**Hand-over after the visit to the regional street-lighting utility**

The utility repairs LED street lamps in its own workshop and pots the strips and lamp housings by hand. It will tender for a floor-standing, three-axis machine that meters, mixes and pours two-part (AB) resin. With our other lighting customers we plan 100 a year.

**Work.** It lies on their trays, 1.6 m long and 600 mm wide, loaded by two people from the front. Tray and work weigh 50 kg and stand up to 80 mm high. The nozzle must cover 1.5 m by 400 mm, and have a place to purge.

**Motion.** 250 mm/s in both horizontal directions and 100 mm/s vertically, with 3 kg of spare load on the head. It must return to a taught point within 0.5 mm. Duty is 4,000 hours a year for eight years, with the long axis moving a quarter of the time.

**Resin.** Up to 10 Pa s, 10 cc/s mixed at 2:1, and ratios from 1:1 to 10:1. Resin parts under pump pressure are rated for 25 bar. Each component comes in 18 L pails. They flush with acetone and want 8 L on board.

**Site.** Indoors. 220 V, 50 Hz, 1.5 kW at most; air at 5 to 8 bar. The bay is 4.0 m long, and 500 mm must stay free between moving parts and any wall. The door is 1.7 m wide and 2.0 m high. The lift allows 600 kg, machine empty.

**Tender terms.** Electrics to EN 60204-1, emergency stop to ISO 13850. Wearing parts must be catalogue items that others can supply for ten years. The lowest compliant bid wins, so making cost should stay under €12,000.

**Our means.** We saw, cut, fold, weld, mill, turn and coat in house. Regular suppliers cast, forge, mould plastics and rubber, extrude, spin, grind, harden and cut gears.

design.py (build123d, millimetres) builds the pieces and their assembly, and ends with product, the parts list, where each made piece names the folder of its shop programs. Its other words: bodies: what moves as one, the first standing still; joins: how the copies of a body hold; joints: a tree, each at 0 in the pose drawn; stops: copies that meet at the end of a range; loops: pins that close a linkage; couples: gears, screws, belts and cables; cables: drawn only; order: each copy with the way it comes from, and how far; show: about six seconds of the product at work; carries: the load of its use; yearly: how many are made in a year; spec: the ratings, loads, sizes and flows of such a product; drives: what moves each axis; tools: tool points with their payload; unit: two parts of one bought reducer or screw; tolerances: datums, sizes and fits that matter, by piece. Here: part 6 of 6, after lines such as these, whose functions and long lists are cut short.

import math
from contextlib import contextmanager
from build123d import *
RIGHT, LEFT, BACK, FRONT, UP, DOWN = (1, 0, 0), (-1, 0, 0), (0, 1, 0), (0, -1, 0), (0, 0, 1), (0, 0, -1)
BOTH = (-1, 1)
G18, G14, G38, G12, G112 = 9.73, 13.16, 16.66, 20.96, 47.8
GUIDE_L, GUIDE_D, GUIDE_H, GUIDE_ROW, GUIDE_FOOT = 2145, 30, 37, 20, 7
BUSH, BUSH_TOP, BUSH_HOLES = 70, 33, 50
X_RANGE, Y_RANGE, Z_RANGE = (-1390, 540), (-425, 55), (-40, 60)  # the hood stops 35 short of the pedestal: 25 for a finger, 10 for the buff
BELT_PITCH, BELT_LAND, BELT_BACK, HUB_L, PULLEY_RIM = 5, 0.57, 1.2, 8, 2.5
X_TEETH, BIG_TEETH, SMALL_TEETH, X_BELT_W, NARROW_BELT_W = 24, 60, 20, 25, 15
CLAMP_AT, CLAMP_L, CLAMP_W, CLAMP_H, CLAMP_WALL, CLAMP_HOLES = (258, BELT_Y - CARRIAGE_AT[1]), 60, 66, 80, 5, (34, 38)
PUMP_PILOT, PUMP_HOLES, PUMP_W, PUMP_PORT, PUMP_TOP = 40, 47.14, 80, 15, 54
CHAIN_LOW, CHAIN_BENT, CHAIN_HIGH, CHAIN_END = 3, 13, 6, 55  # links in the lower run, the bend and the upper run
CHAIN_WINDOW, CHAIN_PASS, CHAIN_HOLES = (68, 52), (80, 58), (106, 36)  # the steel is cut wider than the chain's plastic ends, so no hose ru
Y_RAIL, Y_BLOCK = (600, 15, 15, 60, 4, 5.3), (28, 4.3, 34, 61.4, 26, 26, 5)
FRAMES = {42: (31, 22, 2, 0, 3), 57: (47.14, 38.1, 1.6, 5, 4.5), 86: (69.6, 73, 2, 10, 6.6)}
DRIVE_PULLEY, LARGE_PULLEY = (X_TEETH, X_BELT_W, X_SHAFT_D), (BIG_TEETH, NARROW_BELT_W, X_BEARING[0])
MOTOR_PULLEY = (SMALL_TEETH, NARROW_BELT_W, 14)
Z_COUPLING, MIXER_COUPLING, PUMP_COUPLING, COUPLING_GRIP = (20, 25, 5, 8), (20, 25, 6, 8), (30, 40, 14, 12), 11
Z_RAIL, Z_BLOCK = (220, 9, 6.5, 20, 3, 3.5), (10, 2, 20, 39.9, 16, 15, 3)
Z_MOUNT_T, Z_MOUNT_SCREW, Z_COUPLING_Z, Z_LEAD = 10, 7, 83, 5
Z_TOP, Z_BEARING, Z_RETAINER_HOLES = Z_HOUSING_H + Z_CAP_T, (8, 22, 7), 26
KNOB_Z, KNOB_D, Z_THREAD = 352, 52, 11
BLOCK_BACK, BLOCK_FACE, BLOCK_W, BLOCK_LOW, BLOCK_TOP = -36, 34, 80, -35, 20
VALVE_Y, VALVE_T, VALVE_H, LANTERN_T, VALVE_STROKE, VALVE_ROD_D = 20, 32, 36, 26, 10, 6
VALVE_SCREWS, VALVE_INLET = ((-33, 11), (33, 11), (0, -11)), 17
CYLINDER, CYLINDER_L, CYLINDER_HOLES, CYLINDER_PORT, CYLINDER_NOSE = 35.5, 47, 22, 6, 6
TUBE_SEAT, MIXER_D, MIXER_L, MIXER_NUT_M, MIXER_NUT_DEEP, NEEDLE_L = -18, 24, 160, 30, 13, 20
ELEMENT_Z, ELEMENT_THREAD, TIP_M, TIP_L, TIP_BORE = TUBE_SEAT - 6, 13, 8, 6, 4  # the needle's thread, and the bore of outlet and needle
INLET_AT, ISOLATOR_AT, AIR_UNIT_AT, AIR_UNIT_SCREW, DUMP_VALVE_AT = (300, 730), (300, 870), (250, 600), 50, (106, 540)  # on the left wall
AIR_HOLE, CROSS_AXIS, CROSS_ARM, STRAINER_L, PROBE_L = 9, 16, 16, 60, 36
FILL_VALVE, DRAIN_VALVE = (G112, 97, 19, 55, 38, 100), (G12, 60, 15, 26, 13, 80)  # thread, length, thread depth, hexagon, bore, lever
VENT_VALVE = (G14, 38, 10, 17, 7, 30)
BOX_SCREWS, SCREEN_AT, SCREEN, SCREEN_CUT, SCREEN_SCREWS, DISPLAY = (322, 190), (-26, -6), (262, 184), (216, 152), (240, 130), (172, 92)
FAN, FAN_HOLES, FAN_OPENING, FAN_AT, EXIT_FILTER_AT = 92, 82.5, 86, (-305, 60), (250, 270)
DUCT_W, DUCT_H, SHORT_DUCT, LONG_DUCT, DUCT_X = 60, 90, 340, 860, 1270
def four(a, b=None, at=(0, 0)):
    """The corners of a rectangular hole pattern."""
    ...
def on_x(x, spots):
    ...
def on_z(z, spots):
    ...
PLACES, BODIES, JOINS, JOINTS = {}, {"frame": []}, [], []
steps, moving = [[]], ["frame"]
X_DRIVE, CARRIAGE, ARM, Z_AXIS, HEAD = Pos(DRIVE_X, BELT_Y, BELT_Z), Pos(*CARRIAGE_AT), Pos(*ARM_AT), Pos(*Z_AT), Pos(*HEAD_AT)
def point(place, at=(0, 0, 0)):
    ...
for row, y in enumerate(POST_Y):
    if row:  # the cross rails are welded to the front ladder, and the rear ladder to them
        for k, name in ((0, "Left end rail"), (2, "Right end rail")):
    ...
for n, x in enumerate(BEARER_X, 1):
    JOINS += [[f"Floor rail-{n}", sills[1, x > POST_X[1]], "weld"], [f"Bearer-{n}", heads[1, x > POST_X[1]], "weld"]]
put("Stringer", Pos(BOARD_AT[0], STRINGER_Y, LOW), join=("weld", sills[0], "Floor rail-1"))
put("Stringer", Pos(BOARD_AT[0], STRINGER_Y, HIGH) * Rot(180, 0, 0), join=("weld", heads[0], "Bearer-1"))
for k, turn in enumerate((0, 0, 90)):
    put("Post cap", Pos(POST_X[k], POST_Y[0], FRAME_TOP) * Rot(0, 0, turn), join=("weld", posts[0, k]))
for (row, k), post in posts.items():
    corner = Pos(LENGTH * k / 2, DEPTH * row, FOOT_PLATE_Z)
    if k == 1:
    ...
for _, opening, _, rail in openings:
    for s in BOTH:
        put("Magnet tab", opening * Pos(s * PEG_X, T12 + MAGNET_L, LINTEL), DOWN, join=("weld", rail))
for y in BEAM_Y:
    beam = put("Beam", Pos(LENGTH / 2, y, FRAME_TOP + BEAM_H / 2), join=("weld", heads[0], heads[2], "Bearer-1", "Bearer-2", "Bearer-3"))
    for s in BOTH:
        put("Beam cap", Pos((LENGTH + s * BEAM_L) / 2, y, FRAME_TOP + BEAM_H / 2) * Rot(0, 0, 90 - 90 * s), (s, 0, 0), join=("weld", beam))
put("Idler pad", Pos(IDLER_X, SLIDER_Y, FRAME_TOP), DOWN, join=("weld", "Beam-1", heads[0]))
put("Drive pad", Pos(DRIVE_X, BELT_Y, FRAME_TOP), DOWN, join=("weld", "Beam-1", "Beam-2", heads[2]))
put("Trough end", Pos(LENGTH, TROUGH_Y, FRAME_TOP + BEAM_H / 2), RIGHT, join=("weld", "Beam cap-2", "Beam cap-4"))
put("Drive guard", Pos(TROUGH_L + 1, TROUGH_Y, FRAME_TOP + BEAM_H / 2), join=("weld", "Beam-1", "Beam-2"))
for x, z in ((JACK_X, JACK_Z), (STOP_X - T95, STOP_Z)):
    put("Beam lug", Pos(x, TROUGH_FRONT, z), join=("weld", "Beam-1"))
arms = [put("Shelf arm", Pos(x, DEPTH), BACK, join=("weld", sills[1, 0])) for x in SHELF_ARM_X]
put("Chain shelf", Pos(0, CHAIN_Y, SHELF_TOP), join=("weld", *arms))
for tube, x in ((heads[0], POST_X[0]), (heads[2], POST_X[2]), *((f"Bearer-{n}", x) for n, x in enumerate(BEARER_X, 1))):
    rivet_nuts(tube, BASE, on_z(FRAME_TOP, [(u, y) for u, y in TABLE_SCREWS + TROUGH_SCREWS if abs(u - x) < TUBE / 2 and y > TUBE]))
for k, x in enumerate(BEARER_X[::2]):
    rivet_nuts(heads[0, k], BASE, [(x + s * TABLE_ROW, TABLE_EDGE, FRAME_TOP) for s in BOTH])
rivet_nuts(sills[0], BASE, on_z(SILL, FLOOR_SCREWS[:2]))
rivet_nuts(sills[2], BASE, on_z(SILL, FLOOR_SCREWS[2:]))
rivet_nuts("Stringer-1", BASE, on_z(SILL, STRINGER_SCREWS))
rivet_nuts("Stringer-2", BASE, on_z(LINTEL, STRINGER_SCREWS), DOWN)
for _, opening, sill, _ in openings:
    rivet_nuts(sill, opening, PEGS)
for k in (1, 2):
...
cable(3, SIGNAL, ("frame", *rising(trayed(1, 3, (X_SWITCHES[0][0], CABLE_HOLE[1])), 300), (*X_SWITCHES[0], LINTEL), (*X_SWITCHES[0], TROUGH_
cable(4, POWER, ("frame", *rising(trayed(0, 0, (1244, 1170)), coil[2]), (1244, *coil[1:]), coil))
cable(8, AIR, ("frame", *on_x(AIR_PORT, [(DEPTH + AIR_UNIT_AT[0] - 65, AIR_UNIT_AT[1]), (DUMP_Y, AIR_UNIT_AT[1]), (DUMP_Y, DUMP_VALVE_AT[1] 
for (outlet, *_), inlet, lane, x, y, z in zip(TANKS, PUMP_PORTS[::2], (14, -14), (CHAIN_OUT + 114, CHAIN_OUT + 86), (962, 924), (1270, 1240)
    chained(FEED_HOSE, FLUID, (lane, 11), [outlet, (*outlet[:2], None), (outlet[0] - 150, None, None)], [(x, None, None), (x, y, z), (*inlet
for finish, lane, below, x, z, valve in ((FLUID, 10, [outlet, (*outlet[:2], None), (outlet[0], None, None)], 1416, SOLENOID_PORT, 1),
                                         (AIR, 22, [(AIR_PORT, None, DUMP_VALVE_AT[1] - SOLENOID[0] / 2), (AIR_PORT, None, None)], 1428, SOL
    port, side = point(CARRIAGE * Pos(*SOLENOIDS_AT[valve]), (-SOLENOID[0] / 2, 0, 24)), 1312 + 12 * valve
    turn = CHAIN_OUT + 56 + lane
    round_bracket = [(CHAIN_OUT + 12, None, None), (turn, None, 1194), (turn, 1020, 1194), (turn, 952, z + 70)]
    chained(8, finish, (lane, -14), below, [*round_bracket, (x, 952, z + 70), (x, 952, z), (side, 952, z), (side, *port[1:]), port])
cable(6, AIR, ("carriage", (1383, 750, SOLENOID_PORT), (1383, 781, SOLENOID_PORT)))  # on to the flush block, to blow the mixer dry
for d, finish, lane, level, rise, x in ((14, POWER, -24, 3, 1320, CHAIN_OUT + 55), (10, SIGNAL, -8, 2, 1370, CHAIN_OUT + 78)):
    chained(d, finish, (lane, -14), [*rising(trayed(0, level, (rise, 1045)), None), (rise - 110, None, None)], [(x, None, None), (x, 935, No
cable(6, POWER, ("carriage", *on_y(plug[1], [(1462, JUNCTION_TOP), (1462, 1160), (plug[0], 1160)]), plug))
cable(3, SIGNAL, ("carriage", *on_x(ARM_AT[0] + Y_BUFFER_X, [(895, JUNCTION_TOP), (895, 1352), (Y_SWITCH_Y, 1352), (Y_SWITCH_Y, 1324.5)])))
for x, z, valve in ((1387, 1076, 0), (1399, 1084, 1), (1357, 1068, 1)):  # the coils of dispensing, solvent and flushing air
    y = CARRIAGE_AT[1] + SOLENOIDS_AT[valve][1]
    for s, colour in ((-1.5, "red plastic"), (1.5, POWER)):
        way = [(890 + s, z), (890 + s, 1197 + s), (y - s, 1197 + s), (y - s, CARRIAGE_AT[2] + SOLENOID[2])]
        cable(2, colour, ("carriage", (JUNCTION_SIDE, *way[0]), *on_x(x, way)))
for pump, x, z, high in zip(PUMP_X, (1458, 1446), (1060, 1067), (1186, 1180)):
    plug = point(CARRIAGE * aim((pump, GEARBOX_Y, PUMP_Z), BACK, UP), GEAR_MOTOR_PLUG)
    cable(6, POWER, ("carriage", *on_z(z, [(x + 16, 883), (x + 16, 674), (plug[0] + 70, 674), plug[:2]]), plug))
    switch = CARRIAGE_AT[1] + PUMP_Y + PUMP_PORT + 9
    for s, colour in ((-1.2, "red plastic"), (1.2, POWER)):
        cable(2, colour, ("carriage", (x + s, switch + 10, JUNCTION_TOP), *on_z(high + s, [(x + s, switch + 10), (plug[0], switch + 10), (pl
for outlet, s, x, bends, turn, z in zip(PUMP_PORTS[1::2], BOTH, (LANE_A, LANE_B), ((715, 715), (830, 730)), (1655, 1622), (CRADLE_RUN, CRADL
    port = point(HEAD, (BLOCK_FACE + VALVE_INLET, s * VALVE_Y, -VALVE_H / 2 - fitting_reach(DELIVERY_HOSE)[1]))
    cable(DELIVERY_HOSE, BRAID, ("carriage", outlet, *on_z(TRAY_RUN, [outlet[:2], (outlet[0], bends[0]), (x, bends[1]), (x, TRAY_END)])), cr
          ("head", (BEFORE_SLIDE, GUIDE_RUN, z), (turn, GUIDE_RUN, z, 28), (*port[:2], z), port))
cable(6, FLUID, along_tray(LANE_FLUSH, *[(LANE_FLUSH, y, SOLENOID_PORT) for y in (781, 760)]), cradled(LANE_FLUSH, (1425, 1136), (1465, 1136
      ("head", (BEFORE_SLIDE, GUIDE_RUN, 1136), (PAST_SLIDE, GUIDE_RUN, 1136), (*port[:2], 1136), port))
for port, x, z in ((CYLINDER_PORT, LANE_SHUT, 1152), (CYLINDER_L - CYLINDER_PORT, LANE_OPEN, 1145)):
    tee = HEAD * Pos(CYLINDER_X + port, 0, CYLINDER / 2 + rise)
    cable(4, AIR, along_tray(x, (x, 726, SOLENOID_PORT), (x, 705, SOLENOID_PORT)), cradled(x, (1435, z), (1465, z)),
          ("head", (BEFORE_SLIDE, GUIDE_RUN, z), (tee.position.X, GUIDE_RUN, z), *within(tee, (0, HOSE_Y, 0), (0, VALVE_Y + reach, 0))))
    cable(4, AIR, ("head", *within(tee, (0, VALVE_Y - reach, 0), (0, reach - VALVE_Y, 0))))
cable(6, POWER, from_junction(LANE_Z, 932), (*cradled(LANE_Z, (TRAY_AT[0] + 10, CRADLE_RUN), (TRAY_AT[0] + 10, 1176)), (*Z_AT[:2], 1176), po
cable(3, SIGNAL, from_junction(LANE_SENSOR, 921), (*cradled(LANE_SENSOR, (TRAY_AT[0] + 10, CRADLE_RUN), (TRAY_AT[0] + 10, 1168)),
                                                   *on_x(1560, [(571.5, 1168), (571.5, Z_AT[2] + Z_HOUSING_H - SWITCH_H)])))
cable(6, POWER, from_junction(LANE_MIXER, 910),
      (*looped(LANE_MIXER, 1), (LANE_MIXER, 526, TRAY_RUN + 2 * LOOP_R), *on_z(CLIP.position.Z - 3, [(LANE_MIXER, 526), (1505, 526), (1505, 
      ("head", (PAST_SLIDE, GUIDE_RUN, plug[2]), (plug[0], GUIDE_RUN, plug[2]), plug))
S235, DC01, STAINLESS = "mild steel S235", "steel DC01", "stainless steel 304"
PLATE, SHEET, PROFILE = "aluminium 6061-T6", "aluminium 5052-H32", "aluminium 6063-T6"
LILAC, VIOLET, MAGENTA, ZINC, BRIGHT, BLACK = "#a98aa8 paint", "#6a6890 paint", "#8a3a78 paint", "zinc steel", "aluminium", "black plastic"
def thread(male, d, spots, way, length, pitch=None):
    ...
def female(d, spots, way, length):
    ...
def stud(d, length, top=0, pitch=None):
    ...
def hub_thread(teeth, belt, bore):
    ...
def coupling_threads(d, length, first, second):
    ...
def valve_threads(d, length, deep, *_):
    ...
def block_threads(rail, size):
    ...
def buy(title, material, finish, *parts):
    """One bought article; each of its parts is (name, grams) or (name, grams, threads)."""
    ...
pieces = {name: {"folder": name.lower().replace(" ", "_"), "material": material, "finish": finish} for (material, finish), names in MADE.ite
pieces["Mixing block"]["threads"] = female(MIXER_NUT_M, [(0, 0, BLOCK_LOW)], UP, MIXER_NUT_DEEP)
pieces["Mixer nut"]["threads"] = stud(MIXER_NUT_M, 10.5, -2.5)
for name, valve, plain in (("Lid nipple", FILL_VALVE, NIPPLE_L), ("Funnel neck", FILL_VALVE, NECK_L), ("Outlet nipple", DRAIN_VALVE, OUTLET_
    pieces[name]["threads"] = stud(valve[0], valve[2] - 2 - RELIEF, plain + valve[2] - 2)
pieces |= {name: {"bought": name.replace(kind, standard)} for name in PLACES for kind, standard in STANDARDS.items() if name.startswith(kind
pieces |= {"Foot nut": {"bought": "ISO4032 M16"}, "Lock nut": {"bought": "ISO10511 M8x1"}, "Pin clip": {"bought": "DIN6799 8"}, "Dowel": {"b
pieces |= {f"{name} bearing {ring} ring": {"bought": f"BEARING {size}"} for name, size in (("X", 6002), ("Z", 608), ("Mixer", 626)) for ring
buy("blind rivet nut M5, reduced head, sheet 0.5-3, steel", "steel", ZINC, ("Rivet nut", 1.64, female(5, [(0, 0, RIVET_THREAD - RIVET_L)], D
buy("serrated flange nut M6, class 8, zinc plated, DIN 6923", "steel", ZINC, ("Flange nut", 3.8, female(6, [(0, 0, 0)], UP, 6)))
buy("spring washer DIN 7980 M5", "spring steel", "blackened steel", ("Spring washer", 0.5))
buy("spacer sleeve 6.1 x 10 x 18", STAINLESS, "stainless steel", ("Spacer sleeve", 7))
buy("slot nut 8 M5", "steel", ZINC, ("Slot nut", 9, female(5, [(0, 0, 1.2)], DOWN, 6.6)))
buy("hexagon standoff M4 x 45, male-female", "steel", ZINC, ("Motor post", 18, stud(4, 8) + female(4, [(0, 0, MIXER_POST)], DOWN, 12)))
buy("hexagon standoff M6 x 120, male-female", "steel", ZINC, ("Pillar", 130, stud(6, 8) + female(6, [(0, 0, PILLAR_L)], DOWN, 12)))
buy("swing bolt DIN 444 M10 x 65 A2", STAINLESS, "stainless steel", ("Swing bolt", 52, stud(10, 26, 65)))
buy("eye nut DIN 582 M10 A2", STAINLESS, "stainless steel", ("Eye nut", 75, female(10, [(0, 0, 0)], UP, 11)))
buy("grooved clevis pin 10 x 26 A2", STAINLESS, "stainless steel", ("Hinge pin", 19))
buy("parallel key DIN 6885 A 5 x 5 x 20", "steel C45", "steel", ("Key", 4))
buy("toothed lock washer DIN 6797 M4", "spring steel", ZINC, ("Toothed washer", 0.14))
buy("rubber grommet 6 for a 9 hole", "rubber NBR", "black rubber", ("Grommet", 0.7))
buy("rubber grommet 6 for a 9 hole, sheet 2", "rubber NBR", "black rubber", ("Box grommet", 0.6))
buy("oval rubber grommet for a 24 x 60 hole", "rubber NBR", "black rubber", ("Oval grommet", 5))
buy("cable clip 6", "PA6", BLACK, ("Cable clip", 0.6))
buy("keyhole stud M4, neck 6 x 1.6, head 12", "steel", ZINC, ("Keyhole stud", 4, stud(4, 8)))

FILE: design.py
buy("knurled thumb screw DIN 464 M4 x 8", "steel", ZINC, ("Thumb screw", 8, stud(4, 8)))
buy("worm-drive hose clip DIN 3017 32-50", STAINLESS, "stainless steel", ("Hose clip", 20))
buy("self-adhesive foam gasket 12 x 3", "foam EPDM", "black rubber", ("Cover gasket", 14))
buy("snap-in membrane gland plate for 15 cables, IP65", "rubber EPDM", "black rubber", ("Gland plate", 40))
buy("panel nut M22 x 1", "brass", "chrome", ("Panel nut", 9, female(22, [(0, 0, 0)], UP, 5)))
buy("O-ring 300 x 4 EPDM", "rubber EPDM", "black rubber", ("Resin seal", 14))  # EPDM bears epoxy, amine hardener and acetone
buy("O-ring 170 x 4 EPDM", "rubber EPDM", "black rubber", ("Solvent seal", 8))

buy("O-ring 13 x 1.5 EPDM", "rubber EPDM", "black rubber", ("Face seal", 0.1))
buy("O-ring 20 x 1.5 EPDM", "rubber EPDM", "black rubber", ("Tube seal", 0.15))
buy("back-up washer 6.2 x 12 x 1.5 A2", STAINLESS, "stainless steel", ("Back-up ring", 1))
buy("laminated peel shim 40 x 60 x 1, layers of 0.05", STAINLESS, "stainless steel", ("Guide shim", 18))
buy("rod seal 6 x 12 x 4 EPDM", "rubber EPDM", "black rubber", ("Rod seal", 0.5))
buy("pressure shaft seal 6 x 10 x 4, EPDM with a PTFE lip, 26 bar", "rubber EPDM", "black rubber", ("Shaft seal", 0.4))
buy("rubber buffer 16 x 25 with M6 stud", "rubber NR", "black rubber", ("X buffer", 7, stud(6, 6)))
buy("rubber buffer 10 x 12 with M4 stud", "rubber NR", "black rubber", ("Small buffer", 2, stud(4, 6)))

# Base fittings
buy("levelling foot 120, M16, 15 kN", "steel", "#2a2a2c paint", ("Levelling foot", 750, stud(16, 83, 125)))
buy("low heavy-duty swivel castor 56 x 40, 400 kg", "steel", ZINC, ("Castor fork", 660), ("Castor wheel", 125))  # the right rear one carries the cabinet
buy("AlNiCo pot magnet 16 x 20 with M5 stud, pull 18 N", "steel", ZINC, ("Pot magnet", 32, stud(5, 7)))
buy("snap-in recessed pull 116 x 35 with a finger lip", "ABS", "#b8b8cc plastic", ("Recessed pull", 14))
buy("solvent waste pail 20 L, conductive, with a necked lid", "HDPE", BLACK, ("Waste pail", 850), ("Pail lid", 160))
buy("solvent hose 1 1/4 inch, conductive EPDM", "rubber EPDM", "black rubber", ("Drain hose", 150))
for name, length in (("Short cable tray", SHORT_DUCT), ("Long cable tray", LONG_DUCT)):
    buy(f"galvanised cable tray {DUCT_W} x {DUCT_H} x {length}", "steel", ZINC, (name, round(1.7 * length)))

# Guides and drives
# The set screw in each X bush's housing takes up its play; they are drawn with a running clearance
buy("supported round rail SBR30 x 2145, one end tapped, with two open high-load ball bushes, 4.7 kN, in adjustable SBR30UU housings", "steel", BRIGHT,
    ("X guide", 15600, female(8, [(GUIDE_L, 0, GUIDE_H)], LEFT, 18)), ("X bush", 630, female(8, on_z(BUSH_TOP, four(BUSH_HOLES)), DOWN, 18)))
buy("profile rail HGR15 x 600 with block HGH15CA", "steel", "steel", ("Y rail", 870), ("Y block", 180, block_threads(Y_RAIL, Y_BLOCK)))
buy("profile rail MGN9 x 220 with two blocks MGN9H", "steel", "steel", ("Z rail", 84), ("Z block", 26, block_threads(Z_RAIL, Z_BLOCK)))
buy("stepper motor NEMA 34 x 80, 48 V 4.2 A, 4.5 N m", "steel", "black paint", ("X motor", 2330), ("X motor shaft", 68))
buy("stepper motor NEMA 17, 48 V 1.7 A, 0.45 N m, with 24 V 4 W power-off brake", "steel", "black paint",
    ("Z motor", 480, female(3, on_z(0, four(FRAMES[42][0])), DOWN, 7)), ("Z motor shaft", 7))
buy("brushless motor NEMA 23 x 102, 48 V 125 W, 0.4 N m", "steel", "black paint", ("Mixer motor", 1130), ("Mixer motor shaft", 16))
buy("stepper motor NEMA 23 x 76, 48 V 3 A, with planetary gearbox 5:1", "steel", "black paint",
    ("Pump motor", 1940), ("Pump motor shaft", 62), ("Y motor", 1940), ("Y motor shaft", 62))  # on Y the gearbox brings the load to 3 times the rotor's inertia
for name, size, grams in (("Drive pulley", DRIVE_PULLEY, 75), ("Large pulley", LARGE_PULLEY, 380), ("Motor pulley", MOTOR_PULLEY, 42), ("Y pulley", MOTOR_PULLEY, 42)):
    buy("timing pulley HTD 5M, {} teeth, for belt {}, bore {}".format(*size), PLATE, BRIGHT, (name, grams, hub_thread(*size)))
buy("idler pulley HTD 5M, 24 teeth, with ball bearings on a sleeve", PLATE, BRIGHT, ("X idler", 85), ("X idler bearing", 28))
buy("idler pulley HTD 5M, 20 teeth, with ball bearings on a sleeve", PLATE, BRIGHT, ("Y idler", 40), ("Y idler bearing", 28))
buy("timing belt HTD 5M x 25, polyurethane with steel cords", "TPU", "#1fa01f plastic", ("X belt", 540))
buy("timing belt HTD 5M x 15, polyurethane with steel cords", "TPU", "black rubber", ("Y belt", 115))
buy("timing belt HTD 400-5M x 15", "rubber CR", "black rubber", ("Stage belt", 24))
buy("belt clamp plate HTD 5M x 25, with lands", PLATE, BRIGHT, ("X clamp plate", 108, female(6, on_z(-10, four(*CLAMP_HOLES)), UP, 10 + BELT_BACK + BELT_LAND)))
buy("belt clamp plate HTD 5M x 15, with lands", PLATE, BRIGHT, ("Y clamp plate", 23))
buy("ball screw 12 x 5 with flanged nut, ends machined", "steel", "steel", ("Ball screw", 190, stud(8, Z_THREAD, Z_TOP + Z_THREAD, 1)), ("Ball nut", 130))
for name, size, grams in (("Z coupling", Z_COUPLING, 18), ("Mixer coupling", MIXER_COUPLING, 18), ("Pump coupling", PUMP_COUPLING, 58)):
    buy("jaw coupling {} x {}, bores {} and {}".format(*size), PLATE, BRIGHT, (name, grams, coupling_threads(*size)))
buy("smooth round knob 52, bore 6", "bakelite", BLACK, ("Round knob", 35, female(4, [(9, 0, 7)], LEFT, 6)))
buy("enclosed cable chain 52 x 68, pitch 100, R 415, with pivoting flange ends", "PA6-GF30", BLACK,
    ("Chain end", 110), ("Chain end with pins", 130, female(5, on_x(CHAIN_END, four(*CHAIN_HOLES)), LEFT, 10)), ("Chain inner link", 190), ("Chain outer link", 180))

# Fluid parts
buy("stainless metering gear pump, 6 cc a turn, G3/8, with a 25 bar bypass", STAINLESS, "stainless steel", ("Gear pump shaft", 45),
    ("Gear pump", 2900, female(5, on_z(0, four(PUMP_HOLES)), DOWN, 13) + [female(G38, [(0, s * PUMP_W / 2, -PUMP_PORT)], (0, -s, 0), 12)[0] for s in BOTH]
     + female(G14, [(PUMP_TOP, 0, -PUMP_PORT)], LEFT, 11)))
buy("brass ball valve G1 1/2", "brass", "brass", ("Fill valve", 700, valve_threads(*FILL_VALVE)), ("Fill lever", 260))
buy("stainless ball valve G1/2", STAINLESS, "stainless steel", ("Drain valve", 150, valve_threads(*DRAIN_VALVE)), ("Drain lever", 55))
buy("venting ball valve 3/2 G1/4", "brass", "chrome", ("Vent valve", 55, valve_threads(*VENT_VALVE)), ("Vent lever", 18))
buy("cross fitting G1/4, two male and two female ends", "brass", "chrome",
    ("Air cross", 65, stud(G14, 9) + thread(True, G14, [(0, CROSS_ARM, CROSS_AXIS)], BACK, 9) + female(G14, [(0, -CROSS_ARM, CROSS_AXIS)], BACK, 10)
     + female(G14, [(0, 0, CROSS_AXIS + CROSS_ARM)], DOWN, 10)))
buy("pressure gauge 40, 0 to 1.6 bar, G1/4 behind", "steel", "black paint", ("Tank gauge", 70, stud(G14, 9)))
for name, title, size, grams in (
        ("Tank fitting 25", "hose fitting G1/2 for hose 19 x 25", G12, 110), ("Tank fitting 8", "hose fitting G1/2 x 8", G12, 38),
        ("Pump elbow 25", "hose elbow G3/8 for hose 19 x 25", G38, 190), ("Pump elbow 13", "crimped elbow G3/8 for convoluted PTFE hose 10 x 13", G38, 60),
        ("Resin fitting", "crimped fitting G1/8 for convoluted PTFE hose 10 x 13", G18, 32), ("Tank air elbow", "push-in elbow G1/4 x 6 with check valve", G14, 26),
        ("Flush check valve", "check valve M5 with union nut for tube 6, EPDM seat, 40 bar, opens at 0.1 bar", 5, 7),
        ("Air elbow", "push-in elbow M5 x 4", 5, 5), ("Air tee", "push-in tee M5 x 4", 5, 7)):
    buy(title + ", with sealing ring", STAINLESS, "stainless steel", (name, grams, stud(size, min(0.7 * size, 6))))
buy("Y strainer G1/2, 40 mesh", STAINLESS, "stainless steel", ("Strainer", 210, stud(G12, 12) + female(G12, [(0, 0, STRAINER_L)], DOWN, DRAIN_VALVE[2])))
buy("taper screw plug DIN 906 R1/4 A2", STAINLESS, "stainless steel", ("Lid plug", 8, stud(G14, 10)))
buy("screw plug M5 with sealing ring", STAINLESS, "stainless steel", ("Port plug", 2, stud(5, 5)))
buy("relief valve G1/4, 1.3 bar", "brass", "chrome", ("Relief valve", 45, stud(G14, 9)))
buy("compact air cylinder 20 x 10, double-acting, adjustable stroke", PLATE, BRIGHT,
    ("Air cylinder", 120, female(5, [(CYLINDER / 2, 0, z) for z in (CYLINDER_PORT, CYLINDER_L - CYLINDER_PORT)], LEFT, 5)),
    ("Cylinder rod", 80, female(4, [(0, 0, -CYLINDER_NOSE)], UP, 10)))
buy("disposable dynamic mixer 24 x 160, outlet bore 4, M8 inside", "PP", "#2f9a35 plastic",
    ("Mixer tube", 20, female(TIP_M, [(0, 0, -MIXER_L)], UP, TIP_L)), ("Mixer element", 10, female(5, [(0, 0, 0)], DOWN, ELEMENT_THREAD)))
buy("dispensing needle M8, bore 4", STAINLESS, "stainless steel", ("Needle", 7, stud(TIP_M, TIP_L, TIP_L)))  # a narrower one will do for thin resin
buy("air filter with two regulators and gauges, 10 bar", PLATE, BRIGHT,
    ("Air unit", 750, female(5, [(s * AIR_UNIT_SCREW, 0, 0) for s in BOTH], UP, 10)))
buy("solenoid valve 5/2 with spring return, on a sub-base with a through port, 24 V 3 W", PLATE, BRIGHT, ("Dispense solenoid", 130))
buy("block of two normally closed 2/2 solenoid valves for solvent and air, with check valves, 24 V 10 W", STAINLESS, "stainless steel", ("Flush solenoid", 360))
buy("solenoid valve 3/2, vents when off, 24 V 3 W", PLATE, BRIGHT, ("Dump valve", 130))

# Electrics
buy("stepper drive 24-80 V, 7.2 A peak", PLATE, "black paint", ("Stepper drive", 570))
buy("brushless motor drive 48 V, 8 A", PLATE, "black paint", ("Mixer drive", 550))
buy("six-axis dispensing controller 24 V 10 W", "steel", "grey paint", ("Motion controller", 650))
buy("enclosed power supply 220 V to 24 V, 100 W", PLATE, BRIGHT, ("Supply 24 V", 340))
buy("enclosed power supply 220 V to 48 V, 1000 W", PLATE, BRIGHT, ("Supply 48 V", 1950))
buy("earth-leakage circuit breaker 2-pole 220 V 10 A", "PA6", "white plastic", ("Breaker", 210))
buy("contactor 3-pole 12 A, coil 24 V 3 W", "PA6", "grey plastic", ("Contactor", 360))
buy("safety relay 24 V 2 W, with three instant contacts and a delayed one", "PA6", "yellow plastic", ("Safety relay", 170))
buy("row of 8 rail fuse terminals with fuses 5 x 20, 6.3 A", "PA6", "grey plastic", ("Fuse row", 150))
buy("row of 46 two-tier plug-in rail terminal blocks, 92 ways, 24 A", "PA6", "grey plastic", ("Terminal row", 760))
buy("filter fan 92 x 25, 24 V 3 W", "PA6", BLACK, ("Filter fan", 120, female(4, on_z(0, four(FAN_HOLES)), UP, 10)))
buy("exit filter 92", "PA6", BLACK, ("Exit filter", 45, female(4, on_z(0, four(FAN_HOLES)), UP, 10)))
buy("flanged cover 220 x 110 x 95 with gasket and two cable glands, IP65", "PA6", "grey plastic", ("Switch cover", 250))
buy("DIN rail 35 x 7.5 x 600", "steel", ZINC, ("DIN rail", 200))
buy("ring terminal M4 for the earth wire", "copper", ZINC, ("Earth tag", 1))
buy("junction box with plug-in terminals", "ABS", "grey plastic", ("Junction box", 180))
buy("photoelectric home sensor 24 V 0.5 W", "ABS", BLACK, ("Home switch", 6))
buy("capacitive level sensor G1/4 with a 36 probe, 24 V 0.5 W", STAINLESS, "stainless steel", ("Level sensor", 40, stud(G14, 9)))
buy("pressure switch G1/4 with a flush diaphragm, set to 23 bar, 24 V", STAINLESS, "stainless steel", ("Pressure switch", 60, stud(G14, 9)))
buy("mains inlet 3-pole 250 V 16 A, M22", "PA6", BLACK, ("Mains inlet", 35, stud(22, 16)))
buy("rotary main switch 2-pole 250 V 20 A", "PA6", "red plastic", ("Main switch", 45, stud(22, 16)), ("Switch block", 95, female(22, [(0, 0, 0)], UP, 14)))
buy("push button 22 mm, 24 V", "PA6", "#8f8fa8 plastic", ("Push button", 30, stud(22, 16)))
buy("emergency stop button 22 mm, 30 mm head, two break contacts", "PA6", "red plastic", ("Stop button", 50, stud(22, 16)))
buy("signal beacon on a pole, LED 24 V 2 W", "ABS", "white plastic", ("Beacon", 190, stud(22, 16)), ("Beacon lens", 25))
buy("touch panel 24 V 8 W", "ABS", "#43306a plastic", ("Touch screen", 850, female(4, on_z(0, four(*SCREEN_SCREWS)), UP, 5.5)), ("Screen glass", 60))
for name, material, finish in (("Beacon lens", "PC", "#c01818 plastic"), ("Screen glass", "glass", "#9a9ab4 plastic"), ("Fill lever", "brass", "#202a90 plastic"),
                               ("Castor wheel", "PA6", BLACK), ("Cylinder rod", "steel", "chrome"), ("X idler bearing", "steel", "steel"), ("Y idler bearing", "steel", "steel")):
    pieces[name] |= {"material": material, "finish": finish}
for name in ("X belt", "Y belt", "Stage belt"):
    pieces[name]["flexible"] = True

X_TURN, Y_TURN = 360 / (X_TEETH * BELT_PITCH), 360 / (SMALL_TEETH * BELT_PITCH)  # degrees of the pulley for each mm
NOZZLE = point(HEAD, (0, 0, TUBE_SEAT - MIXER_L - NEEDLE_L))


def show():
    moves, turns = [{"move": {f"fill {name}": 90 for name in ("A", "B", "solvent")}, "seconds": 0.4}], 0
    out = [(x, -240, -35, True, 0.8) for x in range(-300, X_RANGE[0], -200)] + [(X_RANGE[0], -240, -35, True, 0.4)]
    back = [(X_RANGE[0], -120, -35, True, 0.5), (-1300, -120, -35, True, 0.4)]
    for x, y, z, pouring, seconds in ((-100, -240, -35, False, 1), *out, *back, (-1300, -120, 35, False, 0.7)):
        turns += seconds * pouring
        move = {"X": x, "Y": y, "Z": z, "mixer": round(-2400 * turns), "pump A": round(400 * turns), "pump B": round(200 * turns)}
        move |= {valve: VALVE_STROKE * pouring for valve in ("valve A", "valve B")}
        move |= {f"link {k}": chain_bend(k, x) - chain_bend(k, 0) for k in range(1, len(LINKS) + 1) if k not in (8, 13)}
        moves.append({"move": move, "seconds": seconds, "steady": True})
    return moves


product = {
    "name": "AB glue potting machine",
    "yearly": 100,
    "pieces": pieces,
    "bodies": BODIES,
    "joins": JOINS,
    "joints": JOINTS,
    "stops": [
        {"joint": "X", "at": X_RANGE[0], "between": ["X clamp plate-1", "X buffer-3"]},
        {"joint": "X", "at": X_RANGE[1], "between": ["X bush-2", "X buffer-1"]},
        {"joint": "Y", "at": Y_RANGE[0], "between": ["Saddle-1", "Small buffer-2"]},
        {"joint": "Y", "at": Y_RANGE[1], "between": ["Saddle-1", "Small buffer-1"]},
        {"joint": "Z", "at": Z_RANGE[0], "between": ["Z nut block-1", z_stop]},
        {"joint": "Z", "at": Z_RANGE[1], "between": ["Z nut block-1", "Small buffer-3"]},
    ],
    "loops": [{"between": [f"link {len(LINKS)}", "carriage"], "at": point(pin), "axis": list(BACK)}],
    "couples": [
        {"follows": "X pulley", "drive": "X", "ratio": X_TURN, "between": ["Drive pulley-1", "X clamp plate-1"], "belt": "X belt-1"},
        {"follows": "X motor", "drive": "X pulley", "ratio": BIG_TEETH / SMALL_TEETH, "between": ["Motor pulley-1", "Large pulley-1"], "belt": "Stage belt-1"},
        {"follows": "X idler", "drive": "X pulley", "between": ["X idler-1", "Drive pulley-1"], "belt": "X belt-1"},
        {"follows": "Y pulley", "drive": "Y", "ratio": -Y_TURN, "between": ["Y pulley-1", "Y clamp plate-1"], "belt": "Y belt-1"},
        {"follows": "Y idler", "drive": "Y pulley", "between": ["Y idler-1", "Y pulley-1"], "belt": "Y belt-1"},
        {"follows": "Z screw", "drive": "Z", "ratio": -360 / Z_LEAD, "between": ["Ball screw-1", "Ball nut-1"], "unit": True},
    ],
    "drives": [
        {"joint": "X", "by": ["X motor-1", "X motor shaft-1"], "rated": 430, "peak": 600, "speed": 250},
        {"joint": "Y", "by": ["Y motor-1", "Y motor shaft-1"], "rated": 100, "peak": 140, "speed": 250},  # as limited by the drive's current
        {"joint": "Z", "by": ["Z motor-1", "Z motor shaft-1"], "rated": 200, "peak": 400, "speed": 100, "brake": True},
        {"joint": "mixer", "by": ["Mixer motor-1", "Mixer motor shaft-1"], "rated": 0.4, "peak": 1, "speed": 12000},
        *[{"joint": f"pump {part}", "by": [f"Pump motor-{n}", f"Pump motor shaft-{n}"], "rated": 5, "peak": 8, "speed": 900} for n, part in enumerate("AB", 1)],
        *[{"joint": f"valve {part}", "by": [f"Air cylinder-{n}", f"Cylinder rod-{n}"], "rated": 141, "peak": 141, "speed": 100} for n, part in enumerate("AB", 1)],
    ],
    "tools": [{"on": "Needle-1", "at": NOZZLE, "payload_kg": 3}],  # resin, hoses and spare load on the slide, beside the head's own mass; put at the needle

    # Mains: 220 V 10 A from the inlet through the main switch and the breaker to the 24 V supply, and through the contactor to the 48 V supply.
    # Mains terminals lie only in the screwed-shut electrical box and under the sealed switch cover; carriage and operator box carry 48 V at most.
    # The fan keeps outside air flowing through the electrical box into the base, and out by the floor's slots, so no solvent fume reaches a contact.
    # Earth: electrical box, frame and cabinet each have their own wire and screw; the box's bare cover is earthed by its four pillars.
    # 48 V 21 A goes by 2.5 mm2 to the fuse row, and by a 6.3 A fuse and 1 mm2 to each of six drives:
    # X 4.2 A (own cable), and through the chain's power cable and the junction box Y 3 A, Z 1.7 A, two pumps 3 A, mixer 3.5 A.
    # 24 V 4.2 A feeds the controller, the safety relay, the fan, the sensors and, through the mast cable, the touch panel.
    # Switched 24 V, behind the safety relay's contacts, is the only feed of the Z brake, the three coils on the carriage (chain's signal cable) and the dump valve (own lead).
    # Controller inputs: two X and three level sensors (own leads), Y and Z sensors and two pressure switches (chain's signal cable), three buttons (button cable), safety relay.
    # Controller outputs: the 0 V side of the Z brake and of the three coils, beacon (own lead), step and direction to each drive. The field cables take 64 of the 92 terminals.
    # Either stop button (button cable and the front one's own, two channels, in series) drops the safety relay. At once, whatever the controller does, the contactor cuts the drives, the Z brake closes,
    # both flush valves shut and the 5/2 valve's spring sends the rod valves shut; half a second later the delayed contact lets the dump valve vent the air line.
    # Air: 6 bar through the dump valve and the chain to the 5/2 valve and both cylinders, and on to the flush block, whose two valves send solvent, air or nothing to the mixer.
    # Each tank takes 1 bar through its own check valve and vent valve. Turned up, that valve's lever shuts the air off and vents the tank for filling or opening.
    # Resin and hardener: tank, drain valve, strainer, suction hose of 19 bore, pump, delivery hose of 10 bore, rod valve, mixer.
    # The delivery hose is braided PTFE, smooth inside and convoluted outside, bought for 80 bar, R 25 at rest and R 50 in motion; plain-walled hose would kink in the Y loop.
    "cables": CABLES,
    # Each of these pairs is screwed up and set true, drilled and reamed through both for its dowels, and kept as a matched set.
    "tolerances": {"together": [["Carriage plate", "Riser"], ["Riser", "Arm beam"], ["Saddle", "Z housing"], ["Z housing", "Z cap"]]},
    "order": steps[0],
    "show": show(),
    "carries": [{"on": ["Long bar-1", "Long bar-2"], "newtons": 500}],
    "spec": {
        "grams": 500000,
        "volts": 220,
        "watts": 1500,
        "hot": {"Mixer tube-1": 45},  # an estimate; the tube is no heater, only the resin's reaction warms it
        "flows": [{"of": "epoxy resin", "bar": 25, "in": point(HEAD, (BLOCK_FACE + VALVE_INLET, s * VALVE_Y, -VALVE_H / 2 - 16)), "out": point(Pos(*NOZZLE), UP),
                   "open": {f"valve {part}": VALVE_STROKE}, "shut": {f"valve {part}": 0}} for s, part in zip(BOTH, "AB")],
    },
}
